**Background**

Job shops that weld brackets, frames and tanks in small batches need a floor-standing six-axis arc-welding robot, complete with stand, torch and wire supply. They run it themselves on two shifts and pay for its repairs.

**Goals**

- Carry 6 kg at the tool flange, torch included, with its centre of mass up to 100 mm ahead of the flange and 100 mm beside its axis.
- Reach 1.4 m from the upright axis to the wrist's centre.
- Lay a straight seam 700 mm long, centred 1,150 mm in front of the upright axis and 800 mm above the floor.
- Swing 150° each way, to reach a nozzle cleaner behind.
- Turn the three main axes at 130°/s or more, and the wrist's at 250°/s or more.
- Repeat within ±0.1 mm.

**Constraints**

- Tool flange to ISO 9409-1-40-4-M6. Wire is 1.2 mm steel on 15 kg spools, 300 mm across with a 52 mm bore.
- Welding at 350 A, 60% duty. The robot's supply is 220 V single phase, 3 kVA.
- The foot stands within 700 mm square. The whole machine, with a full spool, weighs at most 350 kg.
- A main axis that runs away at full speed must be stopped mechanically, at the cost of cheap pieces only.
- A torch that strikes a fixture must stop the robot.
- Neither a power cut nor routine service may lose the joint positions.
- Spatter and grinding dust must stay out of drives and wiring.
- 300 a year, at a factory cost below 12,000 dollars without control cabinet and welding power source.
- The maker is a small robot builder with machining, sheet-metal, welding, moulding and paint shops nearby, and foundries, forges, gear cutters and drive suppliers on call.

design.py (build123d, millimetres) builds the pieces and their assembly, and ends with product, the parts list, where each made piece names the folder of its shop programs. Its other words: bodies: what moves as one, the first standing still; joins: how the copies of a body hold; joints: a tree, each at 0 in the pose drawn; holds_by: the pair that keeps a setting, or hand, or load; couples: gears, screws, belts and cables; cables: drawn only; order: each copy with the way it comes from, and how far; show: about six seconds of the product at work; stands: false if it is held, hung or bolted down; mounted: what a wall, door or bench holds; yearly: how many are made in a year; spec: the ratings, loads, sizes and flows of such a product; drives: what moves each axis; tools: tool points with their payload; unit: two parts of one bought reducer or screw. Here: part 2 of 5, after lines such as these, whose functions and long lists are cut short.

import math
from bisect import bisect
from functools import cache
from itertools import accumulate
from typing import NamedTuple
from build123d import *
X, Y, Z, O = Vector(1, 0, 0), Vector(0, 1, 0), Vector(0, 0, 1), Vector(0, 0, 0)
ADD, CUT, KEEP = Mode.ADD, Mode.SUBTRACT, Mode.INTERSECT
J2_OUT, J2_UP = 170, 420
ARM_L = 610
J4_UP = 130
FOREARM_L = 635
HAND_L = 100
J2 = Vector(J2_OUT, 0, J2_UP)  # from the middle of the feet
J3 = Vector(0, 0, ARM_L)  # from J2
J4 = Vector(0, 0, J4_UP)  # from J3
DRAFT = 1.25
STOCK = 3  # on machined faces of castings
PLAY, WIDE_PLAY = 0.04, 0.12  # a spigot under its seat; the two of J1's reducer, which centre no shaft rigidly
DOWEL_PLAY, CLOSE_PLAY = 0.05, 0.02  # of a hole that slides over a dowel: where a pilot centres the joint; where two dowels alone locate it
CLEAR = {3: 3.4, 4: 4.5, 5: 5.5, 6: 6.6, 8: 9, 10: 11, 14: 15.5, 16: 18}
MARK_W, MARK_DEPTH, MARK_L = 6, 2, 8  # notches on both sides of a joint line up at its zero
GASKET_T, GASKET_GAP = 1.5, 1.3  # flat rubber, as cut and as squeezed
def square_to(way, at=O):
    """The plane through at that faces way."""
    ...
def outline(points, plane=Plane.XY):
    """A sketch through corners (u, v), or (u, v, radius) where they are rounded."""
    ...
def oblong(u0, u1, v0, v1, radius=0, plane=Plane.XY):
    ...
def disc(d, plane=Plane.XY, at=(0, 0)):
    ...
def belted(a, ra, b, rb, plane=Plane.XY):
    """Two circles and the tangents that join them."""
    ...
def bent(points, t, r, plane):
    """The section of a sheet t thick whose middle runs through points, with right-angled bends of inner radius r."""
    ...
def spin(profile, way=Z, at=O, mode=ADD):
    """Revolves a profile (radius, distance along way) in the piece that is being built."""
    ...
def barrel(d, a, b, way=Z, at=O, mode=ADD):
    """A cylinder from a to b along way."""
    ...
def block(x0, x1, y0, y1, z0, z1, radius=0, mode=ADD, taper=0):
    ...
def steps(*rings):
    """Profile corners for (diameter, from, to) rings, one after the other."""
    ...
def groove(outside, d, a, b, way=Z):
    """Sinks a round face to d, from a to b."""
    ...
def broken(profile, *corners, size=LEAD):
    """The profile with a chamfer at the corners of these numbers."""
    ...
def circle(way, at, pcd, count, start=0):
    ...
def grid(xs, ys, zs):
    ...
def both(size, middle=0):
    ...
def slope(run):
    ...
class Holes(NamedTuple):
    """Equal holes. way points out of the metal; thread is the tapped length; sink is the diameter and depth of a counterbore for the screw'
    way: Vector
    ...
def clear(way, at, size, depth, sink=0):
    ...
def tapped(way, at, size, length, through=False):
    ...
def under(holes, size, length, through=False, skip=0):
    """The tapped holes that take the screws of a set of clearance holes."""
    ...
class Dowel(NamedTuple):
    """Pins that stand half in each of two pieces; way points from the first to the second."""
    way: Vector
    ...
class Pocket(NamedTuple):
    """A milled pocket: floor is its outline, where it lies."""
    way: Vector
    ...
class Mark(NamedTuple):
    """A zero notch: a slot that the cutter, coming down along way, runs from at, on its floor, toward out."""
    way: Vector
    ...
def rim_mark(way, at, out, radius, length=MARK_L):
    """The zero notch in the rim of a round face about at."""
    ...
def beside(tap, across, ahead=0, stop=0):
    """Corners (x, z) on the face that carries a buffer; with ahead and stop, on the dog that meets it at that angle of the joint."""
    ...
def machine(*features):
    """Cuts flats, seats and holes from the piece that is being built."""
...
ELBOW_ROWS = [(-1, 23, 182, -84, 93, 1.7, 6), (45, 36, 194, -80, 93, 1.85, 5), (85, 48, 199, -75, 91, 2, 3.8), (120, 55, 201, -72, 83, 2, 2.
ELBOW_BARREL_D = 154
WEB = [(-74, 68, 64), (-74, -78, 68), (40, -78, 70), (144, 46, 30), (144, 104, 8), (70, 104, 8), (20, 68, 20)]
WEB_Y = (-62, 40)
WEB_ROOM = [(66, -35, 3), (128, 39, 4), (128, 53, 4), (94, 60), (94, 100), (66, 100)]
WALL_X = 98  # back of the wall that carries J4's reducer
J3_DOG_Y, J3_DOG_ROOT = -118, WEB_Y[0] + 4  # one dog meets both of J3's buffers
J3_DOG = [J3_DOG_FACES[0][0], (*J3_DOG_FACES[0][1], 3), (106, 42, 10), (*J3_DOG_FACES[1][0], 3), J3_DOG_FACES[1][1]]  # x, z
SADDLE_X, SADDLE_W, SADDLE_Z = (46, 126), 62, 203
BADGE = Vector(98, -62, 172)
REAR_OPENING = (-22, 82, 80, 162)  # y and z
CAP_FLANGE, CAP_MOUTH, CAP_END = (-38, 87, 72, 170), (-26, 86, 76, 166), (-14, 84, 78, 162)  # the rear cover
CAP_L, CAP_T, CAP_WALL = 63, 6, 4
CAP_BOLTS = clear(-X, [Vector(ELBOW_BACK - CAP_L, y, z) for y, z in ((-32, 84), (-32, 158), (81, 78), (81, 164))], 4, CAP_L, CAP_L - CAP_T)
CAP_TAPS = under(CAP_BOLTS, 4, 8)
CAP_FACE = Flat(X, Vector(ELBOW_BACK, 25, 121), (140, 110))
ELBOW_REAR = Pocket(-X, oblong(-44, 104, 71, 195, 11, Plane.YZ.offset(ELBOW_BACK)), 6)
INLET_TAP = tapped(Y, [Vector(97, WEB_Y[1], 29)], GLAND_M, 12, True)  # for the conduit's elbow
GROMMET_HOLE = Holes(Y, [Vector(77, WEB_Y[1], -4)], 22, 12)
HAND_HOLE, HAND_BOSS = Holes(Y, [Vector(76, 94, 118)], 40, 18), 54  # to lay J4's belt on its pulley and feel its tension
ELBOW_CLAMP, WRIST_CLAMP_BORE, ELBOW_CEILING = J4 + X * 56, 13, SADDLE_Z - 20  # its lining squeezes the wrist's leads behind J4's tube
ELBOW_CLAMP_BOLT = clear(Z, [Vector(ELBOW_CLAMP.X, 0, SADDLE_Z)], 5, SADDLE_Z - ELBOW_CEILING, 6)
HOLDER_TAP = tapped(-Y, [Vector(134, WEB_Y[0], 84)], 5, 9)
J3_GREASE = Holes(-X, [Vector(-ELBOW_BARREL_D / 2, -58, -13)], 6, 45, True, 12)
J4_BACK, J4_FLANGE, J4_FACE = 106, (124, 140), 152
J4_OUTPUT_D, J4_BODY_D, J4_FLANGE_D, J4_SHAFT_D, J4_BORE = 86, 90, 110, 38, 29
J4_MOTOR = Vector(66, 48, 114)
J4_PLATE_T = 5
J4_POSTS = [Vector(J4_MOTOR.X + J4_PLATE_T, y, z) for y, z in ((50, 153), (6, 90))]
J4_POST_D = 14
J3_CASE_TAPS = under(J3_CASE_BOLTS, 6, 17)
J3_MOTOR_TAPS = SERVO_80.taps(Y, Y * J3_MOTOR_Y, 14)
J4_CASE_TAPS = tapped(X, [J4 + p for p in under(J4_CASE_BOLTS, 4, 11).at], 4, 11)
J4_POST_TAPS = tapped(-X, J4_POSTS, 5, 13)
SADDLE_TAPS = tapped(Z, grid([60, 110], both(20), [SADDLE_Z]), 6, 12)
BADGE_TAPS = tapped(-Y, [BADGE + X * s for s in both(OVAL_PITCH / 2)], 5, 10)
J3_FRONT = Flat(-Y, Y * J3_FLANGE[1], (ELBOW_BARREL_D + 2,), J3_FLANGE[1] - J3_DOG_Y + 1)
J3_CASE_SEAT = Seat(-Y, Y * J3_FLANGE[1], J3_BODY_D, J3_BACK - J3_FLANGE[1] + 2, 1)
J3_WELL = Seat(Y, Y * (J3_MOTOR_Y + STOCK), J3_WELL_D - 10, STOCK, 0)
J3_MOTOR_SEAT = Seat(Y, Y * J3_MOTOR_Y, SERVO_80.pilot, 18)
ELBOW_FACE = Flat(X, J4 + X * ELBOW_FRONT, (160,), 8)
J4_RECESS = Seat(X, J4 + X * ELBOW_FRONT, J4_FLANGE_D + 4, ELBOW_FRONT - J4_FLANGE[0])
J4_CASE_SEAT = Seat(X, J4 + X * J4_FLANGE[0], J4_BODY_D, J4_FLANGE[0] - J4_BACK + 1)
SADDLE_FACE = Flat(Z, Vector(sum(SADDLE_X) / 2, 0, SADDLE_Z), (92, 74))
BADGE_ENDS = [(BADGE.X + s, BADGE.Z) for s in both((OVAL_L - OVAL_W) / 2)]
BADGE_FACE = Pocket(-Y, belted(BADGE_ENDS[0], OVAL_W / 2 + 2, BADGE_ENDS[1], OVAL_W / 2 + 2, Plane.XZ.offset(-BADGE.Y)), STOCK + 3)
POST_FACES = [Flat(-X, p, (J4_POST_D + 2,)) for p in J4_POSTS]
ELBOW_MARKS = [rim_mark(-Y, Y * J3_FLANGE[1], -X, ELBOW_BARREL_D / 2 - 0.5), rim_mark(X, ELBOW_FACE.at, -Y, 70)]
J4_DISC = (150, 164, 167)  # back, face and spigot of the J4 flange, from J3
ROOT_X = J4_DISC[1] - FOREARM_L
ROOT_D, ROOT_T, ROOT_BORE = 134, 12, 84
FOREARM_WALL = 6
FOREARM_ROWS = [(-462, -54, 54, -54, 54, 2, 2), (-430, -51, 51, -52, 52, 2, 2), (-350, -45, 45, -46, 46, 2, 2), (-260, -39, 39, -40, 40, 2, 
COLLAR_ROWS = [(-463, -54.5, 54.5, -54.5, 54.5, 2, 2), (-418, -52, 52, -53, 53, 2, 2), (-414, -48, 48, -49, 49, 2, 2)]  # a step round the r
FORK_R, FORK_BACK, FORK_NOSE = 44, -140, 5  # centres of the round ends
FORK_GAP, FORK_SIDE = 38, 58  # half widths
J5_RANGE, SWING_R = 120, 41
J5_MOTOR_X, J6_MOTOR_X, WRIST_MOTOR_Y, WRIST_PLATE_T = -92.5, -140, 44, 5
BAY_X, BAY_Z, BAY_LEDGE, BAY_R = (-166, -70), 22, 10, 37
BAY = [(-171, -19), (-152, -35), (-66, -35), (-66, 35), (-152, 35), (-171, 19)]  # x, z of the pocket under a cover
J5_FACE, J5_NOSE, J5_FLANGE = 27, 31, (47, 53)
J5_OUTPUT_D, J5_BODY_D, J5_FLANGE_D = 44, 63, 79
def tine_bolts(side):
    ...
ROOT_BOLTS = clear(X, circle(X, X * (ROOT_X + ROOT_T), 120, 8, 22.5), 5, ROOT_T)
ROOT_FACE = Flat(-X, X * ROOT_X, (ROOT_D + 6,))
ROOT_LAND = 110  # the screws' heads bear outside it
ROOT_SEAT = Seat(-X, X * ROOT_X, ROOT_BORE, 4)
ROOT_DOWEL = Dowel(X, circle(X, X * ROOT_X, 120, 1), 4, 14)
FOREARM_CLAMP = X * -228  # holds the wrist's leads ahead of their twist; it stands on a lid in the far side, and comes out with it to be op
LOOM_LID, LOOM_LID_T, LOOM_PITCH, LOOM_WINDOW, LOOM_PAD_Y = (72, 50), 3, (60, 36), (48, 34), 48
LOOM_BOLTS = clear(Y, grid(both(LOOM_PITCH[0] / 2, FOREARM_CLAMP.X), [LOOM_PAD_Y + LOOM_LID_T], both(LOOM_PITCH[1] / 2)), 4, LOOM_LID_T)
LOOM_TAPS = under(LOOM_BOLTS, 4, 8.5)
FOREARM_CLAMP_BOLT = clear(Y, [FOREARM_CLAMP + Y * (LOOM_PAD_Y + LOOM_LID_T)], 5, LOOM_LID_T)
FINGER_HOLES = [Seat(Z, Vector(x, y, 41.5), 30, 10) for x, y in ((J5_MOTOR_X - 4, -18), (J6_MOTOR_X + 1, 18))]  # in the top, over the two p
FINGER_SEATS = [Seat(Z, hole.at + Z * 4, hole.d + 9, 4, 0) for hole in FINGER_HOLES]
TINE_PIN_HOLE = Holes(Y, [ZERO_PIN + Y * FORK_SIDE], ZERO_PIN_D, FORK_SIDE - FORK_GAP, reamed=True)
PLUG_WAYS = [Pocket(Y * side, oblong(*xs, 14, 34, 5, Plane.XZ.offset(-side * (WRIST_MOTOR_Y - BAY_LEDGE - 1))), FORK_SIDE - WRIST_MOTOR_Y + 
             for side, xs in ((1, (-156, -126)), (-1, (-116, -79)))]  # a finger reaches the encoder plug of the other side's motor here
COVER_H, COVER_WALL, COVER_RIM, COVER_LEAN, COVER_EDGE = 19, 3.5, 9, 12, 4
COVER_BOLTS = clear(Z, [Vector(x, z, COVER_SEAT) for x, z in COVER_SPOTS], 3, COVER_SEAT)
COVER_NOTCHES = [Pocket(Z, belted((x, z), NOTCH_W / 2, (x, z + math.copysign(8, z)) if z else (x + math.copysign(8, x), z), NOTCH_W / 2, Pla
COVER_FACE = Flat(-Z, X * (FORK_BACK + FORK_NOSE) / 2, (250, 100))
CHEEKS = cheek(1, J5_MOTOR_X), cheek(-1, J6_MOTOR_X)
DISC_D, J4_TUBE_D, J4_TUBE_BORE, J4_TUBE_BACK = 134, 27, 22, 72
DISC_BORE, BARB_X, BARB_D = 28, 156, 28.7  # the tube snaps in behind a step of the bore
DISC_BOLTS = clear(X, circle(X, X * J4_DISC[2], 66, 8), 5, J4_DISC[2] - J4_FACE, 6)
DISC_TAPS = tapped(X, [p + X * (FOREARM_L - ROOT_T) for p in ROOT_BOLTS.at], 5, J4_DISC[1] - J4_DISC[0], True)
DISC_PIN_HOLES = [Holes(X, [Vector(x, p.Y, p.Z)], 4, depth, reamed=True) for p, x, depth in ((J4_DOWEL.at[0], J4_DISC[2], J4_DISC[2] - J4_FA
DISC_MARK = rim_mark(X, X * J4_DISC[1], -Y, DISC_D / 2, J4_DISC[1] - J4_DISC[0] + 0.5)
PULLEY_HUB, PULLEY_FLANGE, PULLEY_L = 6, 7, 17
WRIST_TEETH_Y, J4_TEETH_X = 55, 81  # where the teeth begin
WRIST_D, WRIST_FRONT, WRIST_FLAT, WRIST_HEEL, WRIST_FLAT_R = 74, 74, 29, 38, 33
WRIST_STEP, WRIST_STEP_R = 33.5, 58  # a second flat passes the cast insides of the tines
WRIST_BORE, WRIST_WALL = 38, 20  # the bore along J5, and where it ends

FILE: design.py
WRIST_MARK = Mark(Y, Vector(WRIST_FRONT - MARK_L + MARK_W / 2, WRIST_D / 2 - MARK_DEPTH, 0), X, MARK_L, MARK_DEPTH + 1)

# trunnion, its bearings and the bevel shaft: distances along -y
SMALL_BEARING, LARGE_BEARING = (8, 10.6, 16, 5), (25, 28.8, 37, 7)  # 688 and 6805: bore, inner ring, outside, width
MITRE_MODULE, MITRE_TEETH, MITRE_FACE, MITRE_BACK, MITRE_FRONT = 1.25, 20, 5, 24, 10
FLOAT = 0.5  # the large bearing's outer ring slides by this, so that only J5's reducer locates the wrist
TRUNNION_D, TRUNNION_T, TRUNNION_END, JOURNAL_Y = 56, 5, 53.5, 44
WRIST_SEAL, SHAFT_SEAL, SHAFT_SEAL_Y = (28, LARGE_BEARING[2], 4), (SMALL_BEARING[0], 14, 4), 31  # DIN 3760 lip seals
SHIM = (SMALL_BEARING[0], 14, 0.3)  # DIN 988, chosen to set the mitre gears' backlash
TRUNNION_BOLTS = clear(-Y, circle(Y, -Y * (WRIST_FLAT + TRUNNION_T), 47, 4, 45), 4, TRUNNION_T)
TRUNNION_TAPS = under(TRUNNION_BOLTS, 4, 8)
TRUNNION_RING_Y = 26.3
TRUNNION_GROOVE = (WRIST_BORE - 2 * THIN_GROOVE[1], *both(THIN_GROOVE[0] / 2, TRUNNION_RING_Y))
SHAFT_END = WRIST_TEETH_Y + PULLEY_L
SHAFT_LAND = both(SHAFT_SEAL[2], SHAFT_SEAL_Y + SHAFT_SEAL[2] / 2)  # the shaft is hardened here, under the seal's lip, and its whole journal is then ground
SHAFT_RELIEF = (SMALL_BEARING[0] - 0.4, TRUNNION_END - 1, TRUNNION_END)  # the wheel runs out at the collar: diameter, from, to

# strain-wave unit, size 14: distances along x
J6_NOSE, J6_BACK, J6_FLANGE, J6_FACE = 25, 46, (WRIST_FRONT, 84), 92
J6_OUTPUT_D, J6_BODY_D, J6_FLANGE_D = 50, 56, 73
J6_CASE_BOLTS = clear(X, circle(X, X * J6_FLANGE[1], 65, 6, 30), 4, J6_FLANGE[1] - J6_FLANGE[0])
J6_CASE_TAPS = under(J6_CASE_BOLTS, 4, 11)
J6_RATIO = 50

# tool flange, ISO 9409-1-40-4-M6: 50 rim, 25 bore, four M6 and a 6 dowel on a 40 circle
FLANGE_D, FLANGE_BACK, FLANGE_BORE, FLANGE_PCD = 72, 90, 25, 40
FLANGE_RIM = (50, 94)  # for tools that centre on it: its diameter, and where it begins
FLANGE_BOLTS = clear(X, circle(X, X * HAND_L, 42, 8, 22.5), 3, HAND_L - J6_FACE, 3.5)
FLANGE_TAPS = tapped(X, circle(X, X * HAND_L, FLANGE_PCD, 4, 45), 6, HAND_L - J6_FACE, True)
FLANGE_DOWEL = Holes(X, [Vector(HAND_L, 0, FLANGE_PCD / 2)], 6, HAND_L - J6_FACE, reamed=True)
FLANGE_MARK = rim_mark(X, X * HAND_L, Y, FLANGE_D / 2, HAND_L - FLANGE_BACK + 0.5)

# ---------------------------------------------------------------- torch and its holder: the wrist's origin
ADAPTER_X, SENSOR_X, SENSOR_D, NOSE_X, NOSE_D = 114, 166, 68, 196, 28
ADAPTER_BOLTS = clear(X, circle(X, X * ADAPTER_X, FLANGE_PCD, 4, 45), 6, ADAPTER_X - HAND_L, 9)
ADAPTER_DOWEL = Holes(X, [Vector(ADAPTER_X, 0, FLANGE_PCD / 2)], 6, ADAPTER_X - HAND_L, reamed=True)
SENSOR_BOLTS = clear(X, circle(X, X * SENSOR_X, 59, 4, 20), 4, SENSOR_X - ADAPTER_X)
SENSOR_TAPS = under(SENSOR_BOLTS, 4, ADAPTER_X - HAND_L, True)
TORCH_UP, TORCH_D = 133, 38
STAY_W, STAY_TOP, STAY_HEEL = 22, 100, -16
STAY = [(NOSE_X, STAY_HEEL), (235, STAY_HEEL), (199, STAY_TOP), (165, STAY_TOP), (NOSE_X, 16, 9)]  # x, z
STAY_BOLT = Holes(X, [X * STAY[1][0]], CLEAR[8], STAY[1][0] - NOSE_X, sink=(14, 21))
STAY_DOWEL = Holes(-X, [Vector(NOSE_X, 0, 9.5)], 4, 8, True, reamed=True)
CLAMP_X, CLAMP_W, CLAMP_R, CLAMP_GAP, CLAMP_EAR = (152, 198), 60, 25, 2, 12
SADDLE_BOLTS = clear(Z, grid([177, 190], [0], [TORCH_UP - TORCH_D / 2 + 1]), 6, TORCH_UP - TORCH_D / 2 + 1 - STAY_TOP, 8)
STAY_TAPS = under(SADDLE_BOLTS, 6, 15)
SADDLE_DOWELS = Dowel(Z, [Vector(172, 6, STAY_TOP), Vector(195, -6, STAY_TOP)], 4, 12)
SADDLE_DOWEL_HOLES = SADDLE_DOWELS.holes(-1, play=CLOSE_PLAY)
TORCH_KEY = Dowel(Z, [Vector(160, 0, TORCH_UP - TORCH_D / 2)], 4, 12)  # clocks the torch in its saddle
WAIST_X = (CLAMP_X[0] - 0.1, CLAMP_X[1] + 0.1)  # between the torch's collars
CLAMP_BOLTS = clear(Z, grid([162, 188], both(24.5), [TORCH_UP + 20]), 5, 20 - CLAMP_GAP / 2, 20 - CLAMP_EAR)
CLAMP_TAPS = under(CLAMP_BOLTS, 5, 10, skip=CLAMP_GAP)
TORCH_BACK, TORCH_FRONT, TORCH_CABLE_D = 124, 243, 24
NECK_X, NECK_R, NECK_BEND, NECK_D = 250, 190, 29, 20
TORCH_NUT, TORCH_TIP = (58, 86), 194  # beyond the bend
NECK_END = Plane(Vector(NECK_X, 0, TORCH_UP - NECK_R) + (Z * NECK_R).rotate(Axis.Y, NECK_BEND), x_dir=Y, z_dir=X.rotate(Axis.Y, NECK_BEND))

# ---------------------------------------------------------------- wire feeder: the elbow's origin
SHELF, SHELF_T = [(-34, -85), (204, -85), (204, 85), (40, 85), (4, 112), (-34, 112)], 10
SHELF_WINDOWS = [(-4, 34, -40, 68), (50, 166, 40, 68)]  # x and y; they lighten it
SHELF_Z = SADDLE_Z + SHELF_T
SHELF_BOLTS = clear(Z, [p + Z * SHELF_T for p in SADDLE_TAPS.at], 6, SHELF_T)
INSULATOR_D, INSULATOR_H, INSULATOR_THREAD, FEEDER_T = 22, 18, 7, 8
FEEDER_Z = SHELF_Z + INSULATOR_H + FEEDER_T
FEEDER_BOLTS = clear(-Z, [Vector(x, y, SADDLE_Z) for x, y in ((-14, -68), (190, -68), (190, 68), (-14, 98))], 6, SHELF_T)
FEEDER_FOOT = [(-25, -78), (200, -78), (200, 78), (36, 78), (0, 108), (-25, 108)]
WIRE = Vector(0, -50, 321)  # the wire's line through the feeder
CASE_X, CASE_Y, CASE_Z = (-70, 192), (0, 83), 445
DRIVE_X, DRIVE_Y, DRIVE_Z = (-4, 138), -40, 364
DOOR = [(-6, 241), (128, 241), (142, 252), (142, 360), (110, 374), (-5, 368), (-28, 352), (-28, 288), (-8, 267)]  # x, z
DOOR_Y = -92
ROLL_D, ROLL_W, ROLL_X, KNOB = 38, 16, (34, 96), Vector(86, -20, 424)
SOCKET_X, PLUG_END = (DRIVE_X[1], 196), 226
# The torch's cable is 1 m over plug and body. Its 0.71 m between them hang in one bow toward the near side, and a rubber boot at each end bears it and bends with it.
TORCH_RUN = Edge.make_spline([WIRE + X * PLUG_END, *map(Vector, ((292, -60, 307), (344, -94, 271), (367, -129, 249), (410, -178, 236), (467, -204, 234), (534, -200, 234), (594, -161, 234), (616, -128, 237), (637, -75, 245), (694, -16, 258))),
                              Vector(FOREARM_L + TORCH_BACK, 0, J4_UP + TORCH_UP)], [X, X], scale=False)
PLUG_BOOT, TORCH_BOOT = (64, 44), (140, 40)  # length, and diameter at the root
FEEDER_PORTS = [Vector(CASE_X[0], y, z) for y, z in ((22, 312), (50, 262), (56, 340))]  # welding current, gas and control

# ---------------------------------------------------------------- connectors and battery board on the base's plate
SOCKETS = [Vector(PANEL_X, y, 84) for y in (-60, -8)]  # heavy-duty connectors: size 16B for power and 10B for the encoders, so that they can't be swapped
SOCKET_CUTS, SOCKET_HOLES, HOOD_SIZES = ((35, 86), (35, 66)), ((32, 103), (32, 83)), ((43, 93), (43, 73))
SOCKET_TAPS = tapped(-X, [s + p for s, (w, h) in zip(SOCKETS, SOCKET_HOLES) for p in grid([0], both(w / 2), both(h / 2))], 4, PANEL_T, True)
STANDOFF_L = 25
BOARD, BOARD_SIZE, BOARD_T, BOARD_HOLES = Vector(PANEL_X + STANDOFF_L, 53, 84), (58, 116), 1.6, (48, 106)
CELLS, CELL_PEGS, CELL_PEG_D = [(-7, 12), (14, 12)], [(6, -2.75), (-6, -49.25)], 2.65  # the plus pins of two AA holders, and their pegs from there
STANDOFF_HOLES = Holes(-X, grid([PANEL_X], both(BOARD_HOLES[0] / 2, BOARD.Y), both(BOARD_HOLES[1] / 2, BOARD.Z)), 4.2, PANEL_T, reamed=True)
BATTERY_WINDOW, BATTERY_LID = (50, 90), (68, 122)  # the cells face this window, and are changed with the cabinet on; the board keeps fingers from the wiring
LID_X = PANEL_X - GASKET_GAP - PANEL_T
LID_BOLTS = clear(-X, grid([LID_X], both(13, BOARD.Y), both(BOARD_HOLES[1] / 2, BOARD.Z)), 4, PANEL_T)
LID_TAPS = under(LID_BOLTS, 4, PANEL_T, True, GASKET_GAP)


# ================================================================ castings
# Each casting is its skin less its core. The prints open the core's rooms to the outside.
def foot_outline():
    half, waist = FOOT_W / 2, FOOT_WAIST / 2
    side = [(half, -half, 20), (half, EAR_W - half, 16), (waist, EAR_W + EAR_RUN - half, 16), (waist, half - EAR_W - EAR_RUN, 16), (half, half - EAR_W, 16)]
    return outline([(*tuple(Vector(x, y).rotate(Axis.Z, turn))[:2], r) for turn in (0, 90, 180, 270) for x, y, r in side])


@cache
def base_skin():
    with BuildPart() as skin:
        extrude(Pos(0, 0, -STOCK) * foot_outline(), FOOT_T + STOCK, taper=DRAFT)
        extrude(disc(DRUM_D, Plane.XY.offset(FOOT_T)), DRUM_H - FOOT_T + STOCK, taper=DRAFT)
        fillet([e for e in skin.edges().filter_by(GeomType.CIRCLE) if abs(e.radius - DRUM_D / 2) < 0.01], 6)
        block(BOX_BACK - 44, -60, *both(BOX_W / 2), -STOCK, BOX_TOP, 8, taper=DRAFT)
        block(DRUM_BORE / 2 - 10, RIB_X, *both(RIB_W / 2), FOOT_T, RIB_TOP, 7, taper=DRAFT)
    return skin.part


@cache
def base_prints():
    r = DRUM_BORE / 2
    with BuildPart() as prints:
        spin([(0, -34), (r, -32), (r + 2, 0), (r + 1, FOOT_T), (0, FOOT_T)])
        spin([(0, DRUM_H - 20), (r, DRUM_H - 20), (r - 1.5, DRUM_H + 32), (0, DRUM_H + 34)])
    return prints.part


@cache
def base_rooms():
    with BuildPart() as back:
        add(base_skin())
        block(BOX_BACK - 60, BOX_BACK - STOCK, *both(BOX_W), -10, DRUM_H, mode=KEEP)
    with BuildPart() as rooms:
        block(BOX_BACK + BOX_LIP, -70, *both(BOX_W / 2 - BOX_WALL - 2), BOX_WALL, BOX_TOP - BOX_WALL, 6)
        barrel(DRUM_D - 2, 0, BOX_H, mode=CUT)
        block(-150, -80, *both(76), SILL, LINTEL)
        block(STOP_BOSS_BACK, -80, *both(STOP_BOSS_W / 2), LINTEL, BOX_TOP, 12, mode=CUT)
        extrude(oblong(*HATCH, 10, Plane.YZ.offset(BOX_BACK - 20)), BOX_LIP + 24)
        r, tube = DRUM_BORE / 2, J1_TUBE_D / 2 - STOCK
        spin([(0, 10), (r + 1, 10), (r + 1, DECK_UNDER - STOCK, 5), (tube, DECK_UNDER - STOCK), (tube, DECK_TOP), (r, DECK_TOP, 5), (r, DRUM_H - 20), (0, DRUM_H - 20)])
        block(DUCT_X - DUCT_W / 2, RIB_X, *both(DUCT_W / 2), DRAIN_Z - 16, DECK_UNDER, 10, mode=CUT)
        add(base_prints())
        add(back.part)
    return rooms.part


def make_base():
    with BuildPart() as base:
        add(base_skin())
        add(base_rooms(), mode=CUT)
        machine(BASE_SOLE, BASE_RIM, BASE_BACK, DRUM_SEAL_SEAT, CARRIER_SEAT, DECK_FACE, TUBE_SEAT)
        machine(FOOT_BOLTS, FOOT_DOWELS.holes(-1), JACK_TAPS, DRAIN_DUCT, DRAIN_HOLE, DECK_HOLES, J1_CARRIER_BOLTS, J1_DOWEL_HOLE, TUBE_TAPS, EARTH_TAP, STOP_PIN_HOLE, STOP_PIN_TAP, PANEL_TAPS, BASE_CLAMP_BOLT, BASE_MARK)
    return base.part


def roof(x0, x1, y0, y1, z0, z1):
    """A sketch of a pad's side, for drafted()."""
    return oblong(x0, x1, z0, z1, 3, Plane.XZ), y0, y1

@cache
def turret_skin():
    r, brim = TURRET_D / 2, BRIM_Z[0] - STOCK - 2
    with BuildPart() as land:
        extrude(oblong(*BRIM_PAD_X, BRIM_Z[0] + 2, BRIM_PAD_TOP, 3, Plane.XZ.offset(90)), 50, taper=DRAFT)
        barrel(BRIM_D - 2, BRIM_Z[0], TURRET_TOP, mode=KEEP)
    with BuildPart() as skin:
        spin([(0, brim - 1), (BRIM_D / 2, brim - 1), (BRIM_D / 2, BRIM_Z[1], 3), (r + 1, BRIM_Z[1] + 4, 6), (r - 1, TURRET_TOP - 3, TURRET_EDGE), (0, TURRET_TOP + 2)])
        gable(-Z, Z * brim, BRIM_D / 2 + 1, BRIM_D + 2)
        barrel(J1_SEAL[0] + 2 * STOCK, TAB_Z, BRIM_Z[1])  # as long as the stop, so that the casting stands level
        add(land.part)
        drafted(*roof(TAIL_X, -20, *both(TAIL_W / 2), TAIL_Z, PAD_Z + STOCK + 1))
        drafted(*roof(*CROSS_X, *CROSS_Y, TURRET_TOP - 14, PAD_Z + STOCK + 2))
        drafted(outline(NECK, Plane.XZ), *NECK_Y)
        rim, (y0, y1) = HOUSING_D / 2, HOUSING_Y
        spin([(0, y0 - STOCK), (rim - slope(-y0), y0 - STOCK), (rim, 0), (rim - slope(y1), y1, 4), (0, y1)], Y, J2)
        drafted(*roof(*CREST_X, *CREST_Y, J2_UP + 60, CREST_Z + STOCK))
        drafted(*roof(DRUM_D / 2 - 1, LEDGE_X[1], *both(LEDGE_W / 2), *LEDGE_Z))
        drafted(*roof(LEDGE_X[0], LEDGE_X[1] - 8, *both(LEDGE_W / 2 - 1), BRIM_Z[0] + 2, LEDGE_Z[1] - 1))
        drafted(*roof(*TAB_X, *both(TAB_W / 2), TAB_Z, LEDGE_Z[0] + 8))
        root = NECK_Y[0] + 2
        spans = (-LUG_SPAN[1], LUG_SPAN[0]), (-LUG_SPAN[0], LUG_SPAN[1])
        lug = [(*p, 3) for tap, span in zip((LUG_BACK, LUG_TAP), spans) for p in beside(tap, span, slope(root - tap.at[0].Y))]
        extrude(outline(lug, Plane.XZ.offset(-root)), root - LUG_Y, taper=DRAFT)
        extrude(outline(NECK_POCKET, Plane.XZ.offset(-NECK_Y[1] - 1)), 40, taper=3, mode=CUT)
    return skin.part


@cache
def turret_prints():
    with BuildPart() as prints:
        spin([(0, TAB_Z - 42), *steps((J1_SEAL[0] + 2 * STOCK, TAB_Z - 30, TAB_Z), (J1_BODY_D - 2 * STOCK, TAB_Z, CHAMBER_Z[0] + 6)), (0, CHAMBER_Z[0] + 6)])
        for d, at in ((SERVO_130.pilot - 2 * STOCK, X * J1_MOTOR.X), (J1_TUBE_D + 4, O)):
            spin([(0, CHAMBER_Z[1] - 6), (d / 2, CHAMBER_Z[1] - 6), (d / 2, PAD_Z + 28), (0, PAD_Z + 31)], at=at)
        well, body, bore, y0 = J2_WELL_D / 2, J2_BODY_D / 2 - STOCK, SERVO_130.pilot / 2 - STOCK, J2_BACK + 2
        spin([(0, -74), (body - 2, -74), (body, HOUSING_Y[0] - STOCK - 0.5), (body, y0 - STOCK), (60, y0 - STOCK), (60, -8), (bore, -8), (bore, J2_MOTOR_Y + STOCK), (well, J2_MOTOR_Y + STOCK), (well, HOUSING_Y[1] + 0.5), (well - 2, 88), (0, 88)], Y, J2)
    return prints.part


@cache
def turret_rooms():
    with BuildPart() as rooms:
        spin([(0, CHAMBER_Z[0]), (CHAMBER_D / 2, CHAMBER_Z[0], 8), (CHAMBER_D / 2, CHAMBER_Z[1], 8), (0, CHAMBER_Z[1])])
        barrel(SERVO_130.pilot + 4, TAIL_Z + TAIL_FLOOR, CHAMBER_Z[1] - 1, at=X * J1_MOTOR.X)
        barrel(J1_BEARING_SEAT.d - 2 * STOCK, CHAMBER_Z[1] - 1, CHAMBER_Z[1] + J1_BEARING_SEAT.depth - STOCK)
        add(turret_prints())
    return rooms.part


def make_turret():
    with BuildPart() as turret:
        add(turret_skin())
        add(turret_rooms(), mode=CUT)
        machine(TURRET_SOLE, J1_CASE_SEAT, *TURRET_PADS, CREST_FACE, J1_MOTOR_SEAT, TUBE_SEAL_SEAT, J1_BEARING_SEAT, J2_FRONT, J2_CASE_SEAT, J2_WELL, J2_MOTOR_SEAT)
        sole = J1_FLANGE[1]
        spin([(SEAL_LEAD[0] / 2, sole - 1), (SEAL_LEAD[0] / 2, sole), *steps((SEAL_LAND_D, sole + SEAL_RAMP, BRIM_Z[0]), (BRIM_D + 4, BRIM_Z[0], sole - 1))], mode=CUT)
        machine(J1_CASE_TAPS, J1_MOTOR_TAPS, J2_CASE_TAPS, J2_MOTOR_TAPS, CREST_TAPS, LEDGE_HOLES, FIXTURE_HOLES, FIXTURE_SINKS, LUG_TAP, HOOD_TAPS, TOP_CLAMP_TAPS, BRACKET_TAPS, *GREASE_PORTS, *TURRET_MARKS)
    return turret.part


def arm_beam():
    """The arm's beam: the side view cut by the bowed and crowned front view, with its edges rounded."""
    low, high = Vector(HUB2_R, 0).rotate(Axis.Z, 7), Vector(HUB3_R, 0).rotate(Axis.Z, -6) + Vector(0, ARM_L)
    ways = [Vector(0, 1).rotate(Axis.Z, 7), Vector(0, 1).rotate(Axis.Z, -6)]
    foot, head = (0, -HUB2_R - 0.2), (0, ARM_L + HUB3_R + 0.2)  # the halves meet in a slight ridge
    with BuildPart() as beam:
        with BuildSketch(Plane.XZ):
            with BuildLine():
                Spline(low, *ARM_FLANK, high, tangents=ways)
                TangentArc(high, head, tangent=ways[1])
                Line(head, foot)
                TangentArc(low, foot, tangent=-ways[0])
            make_face()
        extrude(amount=260)
        views = []
        for x in range(-100, 101, 50):
            crown = slope(x) + x * x / (2 * ARM_CROWN)
            outer, inner = ([Vector(x, y + way * crown, z) for y, z in points] for points, way in ((ARM_OUTER, 1), (ARM_INNER, -1)))
            views.append(Face(Wire([Edge.make_spline(outer), Edge.make_line(outer[-1], inner[-1]), Edge.make_spline(inner[::-1]), Edge.make_line(inner[0], outer[0])])))
        loft(views, mode=KEEP)
        fillet([e for e in beam.edges() if e.geom_type != GeomType.LINE and e.center().X > 1], ARM_EDGE)
        mirror(about=Plane.YZ)
    return beam.part


def arm_dogs():
    """The back dog stands out from the hub; the forward one is a rib between hub and beam."""
    with BuildPart() as back:
        extrude(oblong(*DOG_Y, *BACK_DOG_Z, 3, Plane.YZ.offset(-DOG_ROOT)), DOG_ROOT - DOG_R, taper=DRAFT)
        barrel(2 * DOG_R, -160, 0, Y, mode=KEEP)
        split(bisect_by=Plane(DOG_TAPS[0].at[0], z_dir=DOG_TAPS[0].way), keep=Keep.BOTTOM)
    with BuildPart() as dogs:
        extrude(outline(FORE_DOG, Plane.XZ.offset(-DOG_Y[1] - 1)), 78)
        gable(Y, Y * DOG_Y[1], HUB2_R, 3 * DOG_R, X)
        add(back.part)
    return dogs.part


def arm_stop():
    """About J3; the mill clears its inside."""
    rear, front = STOP_TAPS
    inner, outer = beside(rear, (15, -15))
    with BuildPart() as stop:
        extrude(oblong(*STOP_Y, STOP_Z[0], inner[1] + 1, 4, Plane.YZ), outer[0] - 2, taper=DRAFT)
        extrude(outline([(0, 0), *beside(rear, (30, -15)), (outer[0] + 28, STOP_Z[0] - 4), (0, STOP_Z[0] - 4)], Plane.XZ), -STOP_Y[0], mode=KEEP)
        extrude(oblong(*STOP_Y, *STOP_Z, 4, Plane.YZ), front.at[0].X, taper=DRAFT)
    return stop.part


@cache
def arm_skin():
    with BuildPart() as skin:
        add(arm_beam())
        spin([(0, HUB2_Y + STOCK), (HUB2_R + 1.5, HUB2_Y + STOCK), (HUB2_R - 1.5, -150), (0, -150)], Y)
        spin([(0, HUB3_Y + STOCK + 1), (HUB3_R + 1, HUB3_Y + STOCK + 1), (HUB3_R - 1, -150), (0, -150)], Y, J3)
        gable(Y, J3 + Y * (HUB3_Y + STOCK + 0.5), HUB3_R + 3, 2 * HUB3_R + 6, X)
        for z in BOSS_Z:
            for x in both((BOSS_L - BOSS_W) / 2):
                extrude(belted((0, z), BOSS_W / 2 + slope(abs(x)), (x, z), BOSS_W / 2, Plane.XZ.offset(222)), -BOSS_Y + STOCK + 1 - 222)
            gable(-Y, Vector(0, BOSS_Y - STOCK, z), BOSS_L / 2 + 1, BOSS_W + 4, X)
        add([arm_dogs(), Pos(J3) * arm_stop()])
    return skin.part


@cache
def arm_prints():
    with BuildPart() as prints:
        extrude(belted(*WINDOW2, Plane.XZ.offset(-DISH2_Y)), 125)
        extrude(outline([(DISH2_Y, DISH_RAMP[0]), (DISH3_Y, DISH_RAMP[1]), (DISH3_Y, 170), (-100, 170), (-100, DISH_RAMP[0])], Plane.YZ), 80, both=True, mode=CUT)
        extrude(belted(*WINDOW3, Plane.XZ.offset(-DISH3_Y)), 100)
    return prints.part


@cache
def arm_rooms():
    with BuildPart() as rooms:
        loft([oblong(-half, half, y0, y1, 8, Plane.XY.offset(z)) for z, half, y0, y1 in even(ARM_ROOM, 9)])
        for z in BOSS_Z:
            extrude(belted((-20, z), 9, (20, z), 9, Plane.XZ.offset(218)), 20, mode=CUT)
        add(arm_prints())
    return rooms.part


def make_lower_arm():
    with BuildPart() as arm:
        add(arm_skin())
        add(arm_rooms(), mode=CUT)
        machine(HUB2_FACE, HUB2_SKIRT, HUB2_SEAT, HUB3_FACE, HUB3_SEAT, *BOSS_FACES, J2_HUB_BOLTS, J3_HUB_BOLTS, *HUB_PORTS, *HUB_ROOMS, BOSS_TAPS, POST_TAPS)
        machine(*HUB_DOWEL_HOLES, DOG_NOTCH, *DOG_TAPS, *(tap.moved(J3) for tap in STOP_TAPS), *ARM_MARKS)
    return arm.part


@cache
def elbow_skin():
    with BuildPart() as web:
        drafted(outline(WEB, Plane.XZ), *WEB_Y)
        fillet(web.edges().group_by(Axis.Y)[0] + web.edges().group_by(Axis.Y)[-1], 4)
    with BuildPart() as skin:
        loft(sections(ELBOW_ROWS, count=8))
        gable(-X, J4 + X * (ELBOW_BACK - STOCK - 2), 100, 240)
        gable(X, J4 + X * (ELBOW_FRONT + STOCK + 0.5), 100, 240)
        add(web.part)
        r = ELBOW_BARREL_D / 2
        spin([(0, J3_FLANGE[1] - STOCK), (r - 0.6, J3_FLANGE[1] - STOCK), (r, WEB_Y[0] + 4), (r - 14, WEB_Y[0] + 6), (0, WEB_Y[0] + 6)], Y)
        extrude(outline(J3_DOG, Plane.XZ.offset(-J3_DOG_ROOT)), J3_DOG_ROOT - J3_DOG_Y, taper=DRAFT)
        extrude(disc(HAND_BOSS, square_to(Y, HAND_HOLE.at[0] - Y * 24)), 24, taper=DRAFT)
        drafted(*roof(*SADDLE_X, *both(SADDLE_W / 2), SADDLE_Z - 26, SADDLE_Z + STOCK))
        extrude(belted(BADGE_ENDS[0], OVAL_W / 2 + 2, BADGE_ENDS[1], OVAL_W / 2 + 2, Plane.XZ.offset(20)), -BADGE.Y + STOCK - 20, taper=DRAFT)
    return skin.part


@cache
def elbow_prints():
    with BuildPart() as prints:
        well, body, bore, y0 = J3_WELL_D / 2, J3_BODY_D / 2 - STOCK, SERVO_80.pilot / 2 - STOCK, J3_BACK + 2
        spin([(0, -112), (body - 2, -112), (body, J3_FLANGE[1] - STOCK - 0.5), (body, y0 - STOCK), (38, y0 - STOCK), (38, -54), (bore, -54), (bore, J3_MOTOR_Y + STOCK), (well, J3_MOTOR_Y + STOCK), (well - 3, 116), (0, 116)], Y)
        recess, body = J4_FLANGE_D / 2 + 2 - STOCK, J4_BODY_D / 2 - STOCK
        spin([(0, WALL_X - 4), (33, WALL_X - 4), (33, J4_BACK + 2), (body, J4_BACK + 2), (body, J4_FLANGE[0] + STOCK), (recess, J4_FLANGE[0] + STOCK), (recess, 180), (0, 184)], X, J4)
        extrude(oblong(*REAR_OPENING, 15, Plane.YZ.offset(-28)), 28 + 24)
    return prints.part


@cache
def elbow_rooms():
    with BuildPart() as rooms:
        loft(sections(ELBOW_ROWS, ELBOW_WALL, 8))
        block(ELBOW_BACK + 14, WALL_X, -52, 100, 68, ELBOW_CEILING, mode=KEEP)
        extrude(outline(WEB_ROOM, Plane.XZ.offset(-WEB_Y[0] - 12)), WEB_Y[0] - WEB_Y[1] + 22)
        for post in J4_POSTS:
            barrel(J4_POST_D, -STOCK, 40, X, post, CUT)
        add(elbow_prints())
    return rooms.part


def make_elbow():
    with BuildPart() as elbow:
        add(elbow_skin())
        add(elbow_rooms(), mode=CUT)
        machine(J3_FRONT, J3_CASE_SEAT, J3_WELL, J3_MOTOR_SEAT, ELBOW_FACE, J4_RECESS, J4_CASE_SEAT, SADDLE_FACE, BADGE_FACE, ELBOW_REAR, *POST_FACES, *ELBOW_MARKS)
        machine(J3_CASE_TAPS, J3_MOTOR_TAPS, J4_CASE_TAPS, J4_POST_TAPS, SADDLE_TAPS, BADGE_TAPS, CAP_TAPS, INLET_TAP, GROMMET_HOLE, HAND_HOLE, ELBOW_CLAMP_BOLT, HOLDER_TAP, J3_GREASE)
    return elbow.part


def fork_outline(r, plane):
    return belted((FORK_BACK, 0), r, (FORK_NOSE, 0), r, plane)


def round_the_clamp(size, radius, y):
    """An outline that faces the forearm's far side."""
    return oblong(*both(size[0] / 2), *both(size[1] / 2), radius, square_to(Y, FOREARM_CLAMP + Y * y))


LOOM_FACE = Pocket(Y, round_the_clamp([v + 4 for v in LOOM_LID], 9, LOOM_PAD_Y), STOCK + 1)


@cache
def forearm_skin():
    with BuildPart() as skin:
        barrel(ROOT_D, ROOT_X - STOCK - 1, ROOT_X + ROOT_T + STOCK + 1, X)
        gable(-X, X * (ROOT_X - STOCK), ROOT_D / 2 + 1, ROOT_D + 2)
        gable(X, X * (ROOT_X + ROOT_T + STOCK), ROOT_D / 2 + 1, ROOT_D + 2)
        loft(sections(FOREARM_ROWS, count=14))
        loft([section(*row) for row in COLLAR_ROWS], ruled=True)
        drafted(fork_outline(FORK_R + slope(FORK_SIDE), Plane.XZ), *both(FORK_SIDE + STOCK))
        extrude(round_the_clamp([v + 2 * slope(28) for v in LOOM_LID], 8, LOOM_PAD_Y - 28), 28 + STOCK, taper=DRAFT)
    return skin.part


def swing_outline(plane):
    """The room in which the wrist swings."""
    lean = math.radians(J5_RANGE - 89)
    tip, back = -SWING_R / math.cos(lean), 66 * math.tan(lean)
    return outline([(tip, 0, 12), (tip - back, -66), (76, -66), (76, 66), (tip - back, 66)], plane)


@cache
def forearm_prints():
    with BuildPart() as prints:
        drafted(swing_outline(Plane.XZ), *both(FORK_GAP))
        extrude(round_the_clamp(LOOM_WINDOW, 8, 20), LOOM_PAD_Y + STOCK + 6, taper=DRAFT)
        spin([(0, ROOT_X - 44), (ROOT_BORE / 2 - STOCK, ROOT_X - 40), (ROOT_BORE / 2 - STOCK, ROOT_X + 30), (0, ROOT_X + 30)], X)
        for way in (1, -1):
            floor = Plane.XZ.offset(-way * (WRIST_MOTOR_Y + STOCK))
            extrude(outline([(x + math.copysign(2, -120 - x), z - math.copysign(2, z), 7) for x, z in BAY], floor), 36, dir=Y * way, taper=DRAFT)
            barrel(J5_BODY_D - 2 * STOCK, FORK_GAP - 4, WRIST_MOTOR_Y + STOCK + 36, Y * way)
    return prints.part


@cache
def forearm_rooms():
    with BuildPart() as rooms:
        loft(sections(FOREARM_ROWS, FOREARM_WALL, 14))
        block(ROOT_X + 22, -150, *both(60), *both(60), mode=KEEP)
        inside = WRIST_MOTOR_Y - BAY_LEDGE
        extrude(outline([(BAY_X[0], -30), (-140, -BAY_R), (BAY_X[1] - 9, -BAY_R), (BAY_X[1], -BAY_Z - 2), (BAY_X[1], BAY_Z + 2), (BAY_X[1] - 9, BAY_R), (-140, BAY_R), (BAY_X[0], 30)], Plane.XZ), inside, both=True)
        extrude(oblong(BAY_X[0] + 1, BAY_X[1] - 0.5, *both(BAY_Z), 3, Plane.XZ), WRIST_MOTOR_Y + STOCK + 2, both=True)
        add(forearm_prints())
    return rooms.part


def make_forearm():
    with BuildPart() as forearm:
        add(forearm_skin())
        add(forearm_rooms(), mode=CUT)
        machine(ROOT_FACE, ROOT_SEAT, *(cut for side in CHEEKS for cut in (side.face, side.recess, side.bore, side.bay, side.belt_way)))
        spin(steps((ROOT_LAND, ROOT_X + ROOT_T, ROOT_X + ROOT_T + 6), (ROOT_D + 2, ROOT_X + ROOT_T + 6, ROOT_X + ROOT_T)), X, mode=CUT)
        machine(ROOT_BOLTS, *(holes for side in CHEEKS for holes in (side.bolts, side.plate, side.cover)))
        machine(*PLUG_WAYS, ROOT_DOWEL.holes(-1), LOOM_FACE, LOOM_TAPS, *FINGER_SEATS, *FINGER_HOLES, TINE_PIN_HOLE)
    return forearm.part


@cache
def forearm_cover_skin():
    with BuildPart() as skin:
        extrude(fork_outline(FORK_R + STOCK * math.tan(math.radians(COVER_LEAN)), Plane.XY.offset(-STOCK)), COVER_H + STOCK, taper=COVER_LEAN)
        fillet(skin.edges().group_by(Axis.Z)[-1], COVER_EDGE)
    return skin.part


@cache
def forearm_cover_room():
    mouth = fork_outline(FORK_R - COVER_RIM, Plane.XY.offset(-STOCK))
    with BuildPart() as room:
        extrude(mouth, COVER_H - COVER_WALL + STOCK, taper=4)
        fillet(room.edges().group_by(Axis.Z)[-1], 2)
        extrude(-mouth, 20, taper=5)
    return room.part


def make_forearm_cover():
    with BuildPart() as cover:
        add(forearm_cover_skin())
        add(forearm_cover_room(), mode=CUT)
        machine(COVER_FACE, *COVER_NOTCHES, COVER_BOLTS)
    return cover.part

def behind_elbow(depth):
    return Plane.YZ.offset(ELBOW_BACK - depth)


@cache
def elbow_cover_skin():
    with BuildPart() as skin:
        loft([oblong(*CAP_MOUTH, 24, behind_elbow(CAP_T - 1)), oblong(*CAP_END, 22, behind_elbow(CAP_L))], ruled=True)
        fillet(skin.edges().group_by(Axis.X)[0], 5)
        extrude(-oblong(*CAP_FLANGE, 7, behind_elbow(-STOCK)), CAP_T + STOCK + 1.5, taper=DRAFT)
    return skin.part


@cache
def elbow_cover_room():
    inset = lambda sides: [v + CAP_WALL * way for v, way in zip(sides, (1, -1, 1, -1))]
    mouth = oblong(*inset(CAP_MOUTH), 24 - CAP_WALL, behind_elbow(-STOCK))
    with BuildPart() as room:
        loft([mouth, oblong(*inset(CAP_END), 22 - CAP_WALL, behind_elbow(CAP_L - CAP_WALL))], ruled=True)
        fillet(room.edges().group_by(Axis.X)[0], 2)
        extrude(mouth, 30, taper=5)
    return room.part


def make_elbow_cover():
    with BuildPart() as cover:
        add(elbow_cover_skin())
        add(elbow_cover_room(), mode=CUT)
        machine(CAP_FACE, CAP_BOLTS)
    return cover.part


def hood_foot(plane, stock=0):
    return oblong(HOOD_X[0] - stock, HOOD_X[1], HOOD_Y[0] - HOOD_FOOT, HOOD_Y[1] + HOOD_FOOT, 3, plane)


def hood_mouth(plane):
    return outline([(*p, 5) for p in HOOD_ROOM], plane)


@cache
def harness_cover_skin():
    parting = Plane.XY.offset(HOOD_SOLE - STOCK)
    with BuildPart() as skin:
        extrude(oblong(HOOD_X[0] - STOCK - 0.5, HOOD_X[1], *HOOD_Y, 6, parting), HOOD_TOP - HOOD_SOLE + STOCK, taper=DRAFT)
        fillet(skin.edges().group_by(Axis.Z)[-1], 3)
        extrude(hood_foot(parting, STOCK + 0.5), STOCK + HOOD_BOLTS.depth, taper=DRAFT)
    return skin.part


@cache
def harness_cover_room():
    mouth = hood_mouth(Plane.XY.offset(HOOD_SOLE - STOCK))
    with BuildPart() as room:
        extrude(mouth, HOOD_TOP - HOOD_T - HOOD_SOLE + STOCK, taper=DRAFT)
        fillet(room.edges().group_by(Axis.Z)[-1], 2.5)
        extrude(-mouth, 30, taper=5)
    return room.part


def make_harness_cover():
    with BuildPart() as cover:
        add(harness_cover_skin())
        add(harness_cover_room(), mode=CUT)
        machine(HOOD_FACE, HOOD_BACK, *OUTLET_SEATS, GLAND_TAP, HOOD_BOLTS)
    return cover.part


# ================================================================ pedestal
def make_floor_plate():
    with BuildPart() as plate:
        with BuildSketch():
            RectangleRounded(FLOOR_W, FLOOR_W, 5)
            with PolarLocations(ANCHOR_PCD / 2, 4):
                Circle(ANCHOR_D / 2, mode=CUT)
        extrude(amount=PLATE_T)
    return plate.part


def make_column():
    with BuildPart() as column:
        with BuildSketch():
            RectangleRounded(COLUMN_W, COLUMN_W, COLUMN_R)
            RectangleRounded(COLUMN_W - 2 * COLUMN_T, COLUMN_W - 2 * COLUMN_T, COLUMN_R - COLUMN_T, mode=CUT)
        extrude(amount=COLUMN_H)
    return column.part


TOP_TAPS = tapped(Z, grid(both(BOLT_SQUARE / 2), both(BOLT_SQUARE / 2), [TOP_T]), 16, TOP_T, True)
TOP_PIN_HOLES = FOOT_DOWELS.moved(Z * TOP_T).holes(1)


def top_plate_blank():
    with BuildSketch() as blank:
        RectangleRounded(TOP_W, TOP_W, 4)
        Circle(TOP_HOLE / 2, mode=CUT)
    return blank.sketch


def make_top_plate():
    with BuildPart() as plate:
        extrude(top_plate_blank(), TOP_T)
        machine(TOP_TAPS, TOP_PIN_HOLES)
    return plate.part


def make_gusset():
    with BuildPart() as gusset:
        extrude(outline([(0, 0), (GUSSET_L, 0), (GUSSET_L, GUSSET_LAND), (GUSSET_LAND, GUSSET_L), (0, GUSSET_L)]), GUSSET_T)
    return gusset.part


# ================================================================ sheet pieces
def connector_plate_blank():
    """Seen from inside the base: u is y, v is z."""
    with BuildSketch() as blank:
        add(oblong(*PANEL, 6))
        for p, cut in zip(SOCKETS, SOCKET_CUTS):
            with Locations((p.Y, p.Z)):
                RectangleRounded(*cut, 3, mode=CUT)
        with Locations((BOARD.Y, BOARD.Z)):
            RectangleRounded(*BATTERY_WINDOW, 5, mode=CUT)
        with Locations([(p.Y, p.Z) for p in PANEL_BOLTS.at]):
            Circle(PANEL_BOLTS.d / 2, mode=CUT)
    return blank.sketch


def make_connector_plate():
    with BuildPart() as plate:
        extrude(Plane.YZ.offset(PANEL_X) * connector_plate_blank(), PANEL_T)
        machine(SOCKET_TAPS, LID_TAPS, STANDOFF_HOLES)
    return plate.part


def make_panel_gasket():
    with BuildPart() as gasket:
        with BuildSketch():
            add(oblong(*PANEL, 6))
            add(oblong(*HATCH, 10), mode=CUT)
            with Locations([(p.Y, p.Z) for p in PANEL_BOLTS.at]):
                Circle(PANEL_BOLTS.d / 2, mode=CUT)
        extrude(amount=GASKET_T)
    return gasket.part


def battery_lid_blank():
    with BuildSketch(mode=Mode.PRIVATE) as blank:
        RectangleRounded(*BATTERY_LID, 6)
        with Locations([(p.Y - BOARD.Y, p.Z - BOARD.Z) for p in LID_BOLTS.at]):
            Circle(LID_BOLTS.d / 2, mode=CUT)
    return blank.sketch


def make_battery_lid():
    with BuildPart() as lid:
        extrude(battery_lid_blank(), PANEL_T)
    return lid.part


def make_lid_gasket():
    with BuildPart() as gasket:
        extrude(battery_lid_blank(), GASKET_T)
        with BuildSketch():
            RectangleRounded(*BATTERY_WINDOW, 5)
        extrude(amount=GASKET_T, mode=CUT)
    return gasket.part


def make_cover_gasket():
    with BuildPart() as gasket:
        with BuildSketch():
            add(hood_foot(Plane.XY))
            add(hood_mouth(Plane.XY), mode=CUT)
            with Locations([(p.X, p.Y) for p in HOOD_BOLTS.at]):
                Circle(HOOD_BOLTS.d / 2, mode=CUT)
        extrude(amount=GASKET_T)
    return gasket.part


def make_loom_lid():
    with BuildPart() as lid:
        with BuildSketch():
            RectangleRounded(*LOOM_LID, 7)
            with GridLocations(*LOOM_PITCH, 2, 2):
                Circle(LOOM_BOLTS.d / 2, mode=CUT)
            Circle(FOREARM_CLAMP_BOLT.d / 2, mode=CUT)
        extrude(amount=LOOM_LID_T)
    return lid.part


def make_battery_board():
    with BuildPart() as board:
        with BuildSketch():
            RectangleRounded(*BOARD_SIZE, 3)
            with GridLocations(*BOARD_HOLES, 2, 2):
                Circle(1.6, mode=CUT)
            with Locations(CELLS), Locations(CELL_PEGS):
                Circle(CELL_PEG_D / 2, mode=CUT)
        extrude(amount=BOARD_T)
    return board.part


def make_spool_bracket():
    t, (x0, x1), (y0, y1) = BRACKET_T, BRACKET_X, BRACKET_Y
    with BuildPart() as bracket:
        extrude(outline(BRACKET_PLATE, Plane.XZ.offset(-y1)), t)
        extrude(bent([(y0, PAD_Z + t / 2), (y1 - t / 2, PAD_Z + t / 2), (y1 - t / 2, 340)], t, BRACKET_R, Plane.YZ.offset(x0)), x1 - x0)
        tab = [(y1 - t / 2, TAB_ROOT - 10), (y1 - t / 2, -t / 2), (GUIDE.Y + GUIDE_TAB[1], -t / 2)]
        extrude(bent(tab, t, BRACKET_R, Plane((GUIDE.X, 0, GUIDE.Z), x_dir=Y, z_dir=TAB_WAY)), GUIDE_TAB[0] / 2, both=True)
        machine(BRACKET_BOLTS, SPOOL_BOLTS, Holes(INLET_WAY, [GUIDE], GUIDE_HOLE, t))
    return bracket.part


def make_oval_plate():
    with BuildPart() as plate:
        with BuildSketch():
            SlotOverall(OVAL_L, OVAL_W)
            with GridLocations(OVAL_PITCH, 0, 2, 1):
                Circle(CLEAR[5] / 2, mode=CUT)
        extrude(amount=OVAL_T)
    return plate.part


J4_PLATE_TAPS = SERVO_60.taps(Z, Z * J4_PLATE_T, J4_PLATE_T, True)
WRIST_PLATE_TAPS = SERVO_40.taps(Z, Z * WRIST_PLATE_T, WRIST_PLATE_T, True)
TENSION = 3  # travel of a motor plate in its slots
J4_SLACK = 4  # more of it toward the reducer, to get the belt on


def j4_plate_blank():
    posts = [(p.Y - J4_MOTOR.Y, p.Z - J4_MOTOR.Z) for p in J4_POSTS]
    with BuildSketch() as blank:
        add(outline([(30, -32, 7), (30, 30, 7), (16, 30), (16, 47, 7), (-8, 47, 7), (-8, 30), (-30, 30, 7), (-30, -16), (-51, -16, 6), (-51, -32, 6)]))
        Circle(SERVO_60.pilot / 2 + 0.1, mode=CUT)
        with Locations(posts), Locations((J4_SLACK / 2, 0)):
            SlotCenterToCenter(TENSION + J4_SLACK, CLEAR[5], mode=CUT)
    return blank.sketch


def make_j4_motor_plate():
    with BuildPart() as plate:
        extrude(j4_plate_blank(), J4_PLATE_T)
        machine(J4_PLATE_TAPS)
    return plate.part


def wrist_plate_blank():
    half = [(21, -21, 3), (21, 21, 3), (12, 21), (8, 34, 4), (-8, 34, 4), (-12, 21)]
    with BuildSketch() as blank:
        add(outline(half + [(-p[0], -p[1], *p[2:]) for p in half]))
        Circle(SERVO_40.pilot / 2 + 0.1, mode=CUT)
        with Locations([(0, p.Z) for p in CHEEKS[0].plate.at]):
            SlotCenterToCenter(TENSION, CLEAR[4], mode=CUT)
    return blank.sketch


def make_wrist_motor_plate():
    with BuildPart() as plate:
        extrude(wrist_plate_blank(), WRIST_PLATE_T)
        machine(WRIST_PLATE_TAPS)
    return plate.part


def feeder_plate_blank():
    with BuildSketch() as blank:
        add(outline([(*p, 8) for p in SHELF]))
        add([oblong(*window, 8) for window in SHELF_WINDOWS], mode=CUT)
    return blank.sketch


def make_feeder_plate():
    with BuildPart() as plate:
        extrude(Plane.XY.offset(SADDLE_Z) * feeder_plate_blank(), SHELF_T)
        machine(SHELF_BOLTS, FEEDER_BOLTS)
    return plate.part


# ================================================================ turned pieces: profiles are (radius, distance along the axis)
TUBE_FOOT, TUBE_TOP = DECK_UNDER - TUBE_FLANGE_T, PAD_Z + 2
J1_TUBE = broken(steps((TUBE_FLANGE_D, TUBE_FOOT, DECK_UNDER), (J1_TUBE_D - PLAY, DECK_UNDER, TUBE_TOP), (TUBE_BUSH_D, TUBE_TOP, TUBE_TOP - TUBE_BUSH_DEPTH),
                       (J1_TUBE_BORE, TUBE_TOP - TUBE_BUSH_DEPTH, TUBE_FOOT + TUBE_BUSH_DEPTH), (TUBE_BUSH_D, TUBE_FOOT + TUBE_BUSH_DEPTH, TUBE_FOOT)), 0, 3, 4, 9, size=1)
J4_TUBE = broken([(J4_TUBE_BORE / 2, J4_TUBE_BACK), *steps((J4_TUBE_D, J4_TUBE_BACK, J4_FACE), (BARB_D, BARB_X - 0.6, BARB_X - 0.1), (DISC_BORE + 0.06, BARB_X - 0.1, J4_DISC[2] - 2), (32, J4_DISC[2] - 2, J4_DISC[2])),
                  (J4_TUBE_BORE / 2, J4_DISC[2])], 0, 1, 9, size=0.8)
J4_DISC_PROFILE = broken([(J4_OUTPUT_D / 2, J4_DISC[0]), *steps((DISC_D, J4_DISC[0], J4_DISC[1]), (ROOT_BORE - PLAY, J4_DISC[1], J4_DISC[2]), (33, J4_DISC[2], J4_DISC[2] - 2), (DISC_BORE, J4_DISC[2] - 2, BARB_X), (DISC_BORE + 2, BARB_X, J4_FACE)),
                          (J4_OUTPUT_D / 2, J4_FACE)], 0, 1, 2, 4, 7)
POST = broken(steps((POST_D, 0, POST_L), (CLEAR[5], POST_L, 0)), 0, 1, size=0.4)
STOP_PIN_L = STOP_PIN_TOP - BOX_TOP + STOP_PIN_SUNK
STOP_NECK = STOP_PIN_L - STOP_RING[2]
STOP_PIN = broken([(0, 0), *steps((STOP_PIN_D - PLAY, 0, STOP_NECK - 4), (STOP_RING[0], STOP_NECK, STOP_PIN_L)), (0, STOP_PIN_L)], 1, 4, size=1)
TRUNNION = broken(steps((WRIST_BORE - PLAY, MITRE_BACK, WRIST_FLAT), (TRUNNION_D, WRIST_FLAT, WRIST_FLAT + TRUNNION_T), (WRIST_SEAL[0], WRIST_FLAT + TRUNNION_T, JOURNAL_Y), (LARGE_BEARING[0] + SEAT_TIGHT, JOURNAL_Y, TRUNNION_END),
                        (SMALL_BEARING[2] - SEAT_TIGHT, TRUNNION_END, TRUNNION_END - SMALL_BEARING[3]), (SHAFT_SEAL[1], TRUNNION_END - SMALL_BEARING[3], MITRE_BACK + SMALL_BEARING[3]), (SMALL_BEARING[2] - SEAT_TIGHT, MITRE_BACK + SMALL_BEARING[3], MITRE_BACK)), 0, 3, 5, 7, 8, 13, size=0.4)
BEARING_HOUSING = broken(steps((J5_BODY_D - PLAY, FORK_GAP + 1, J5_FLANGE[0]), (J5_FLANGE_D, *J5_FLANGE), (33, J5_FLANGE[1], JOURNAL_Y + LARGE_BEARING[3] + FLOAT), (LARGE_BEARING[2], JOURNAL_Y + LARGE_BEARING[3] + FLOAT, FORK_GAP + 1)), 0, 3, 7)
BEVEL_SHAFT = broken([(0, MITRE_FRONT), *steps((SMALL_BEARING[0], MITRE_FRONT, TRUNNION_END), (SMALL_BEARING[1], TRUNNION_END, WRIST_TEETH_Y), (SMALL_BEARING[0], WRIST_TEETH_Y, SHAFT_END)), (0, SHAFT_END)], 1, 6, size=0.4)
SHAFT_FLATS = [(MITRE_FRONT + 6, MITRE_BACK - 1), (SHAFT_END - 7, SHAFT_END - 1)]
TOOL_FLANGE = broken([(J6_OUTPUT_D / 2, FLANGE_BACK), *steps((FLANGE_D, FLANGE_BACK, FLANGE_RIM[1]), (FLANGE_RIM[0], FLANGE_RIM[1], HAND_L), (FLANGE_BORE, HAND_L, J6_FACE)), (J6_OUTPUT_D / 2, J6_FACE)], 0, 1, 2, 4, 5)
ADAPTER = broken(steps((FLANGE_BORE - PLAY, HAND_L - 4, HAND_L), (FLANGE_D, HAND_L, ADAPTER_X), (16, ADAPTER_X, HAND_L - 4)), 0, 2, 3, 4)
WRIST_BAR = broken([(0, -WRIST_HEEL), *steps((WRIST_D, -WRIST_HEEL, WRIST_FRONT), (J6_BODY_D, WRIST_FRONT, J6_BACK - 1), (WRIST_BORE - 4, J6_BACK - 1, 0)), (0, 0)], 2, 3)


def make_j1_cable_tube():
    with BuildPart() as tube:
        spin(J1_TUBE)
        machine(TUBE_BOLTS)
    return tube.part


def make_j4_cable_tube():
    with BuildPart() as tube:
        spin(J4_TUBE, X)
    return tube.part


def make_j4_flange():
    with BuildPart() as flange:
        spin(J4_DISC_PROFILE, X)
        machine(DISC_BOLTS, DISC_TAPS, *DISC_PIN_HOLES, DISC_MARK)
    return flange.part


def make_holder_post():
    with BuildPart() as post:
        spin(POST)
    return post.part


def make_stop_pin():
    with BuildPart() as pin:
        spin(STOP_PIN)
        groove(STOP_PIN_D, *STOP_GROOVE)
    return pin.part


def make_trunnion():
    with BuildPart() as trunnion:
        spin(TRUNNION, -Y)
        groove(WRIST_BORE, *TRUNNION_GROOVE, -Y)
        machine(TRUNNION_BOLTS)
    return trunnion.part


def make_bearing_housing():
    with BuildPart() as housing:
        spin(BEARING_HOUSING, -Y)
        machine(tine_bolts(-1))
    return housing.part


def make_bevel_shaft():
    with BuildPart() as shaft:
        spin(BEVEL_SHAFT)
        groove(SMALL_BEARING[0], *SHAFT_RELIEF)
        for a, b in SHAFT_FLATS:
            block(SMALL_BEARING[0] / 2 - FLAT, 6, -5, 5, a, b, mode=CUT)
    return shaft.part


def make_tool_flange():
    with BuildPart() as flange:
        spin(TOOL_FLANGE, X)
        machine(FLANGE_BOLTS, FLANGE_TAPS, FLANGE_DOWEL, FLANGE_MARK)
    return flange.part


def make_sensor_adapter():
    with BuildPart() as adapter:
        spin(ADAPTER, X)
        machine(ADAPTER_BOLTS, ADAPTER_DOWEL, SENSOR_TAPS)
    return adapter.part


def wrist_cheeks(side):
    return [Pocket(Y * side, belted((-WRIST_HEEL, 0), r, (0, 0), r, Plane.XZ.offset(-side * flat)), WRIST_D / 2 - flat + 1) for flat, r in ((WRIST_STEP, WRIST_STEP_R), (WRIST_FLAT, WRIST_FLAT_R))]


def wrist_side_view():
    return belted((0, 0), WRIST_HEEL, (WRIST_FRONT + 10, 0), WRIST_HEEL, Plane.XZ)
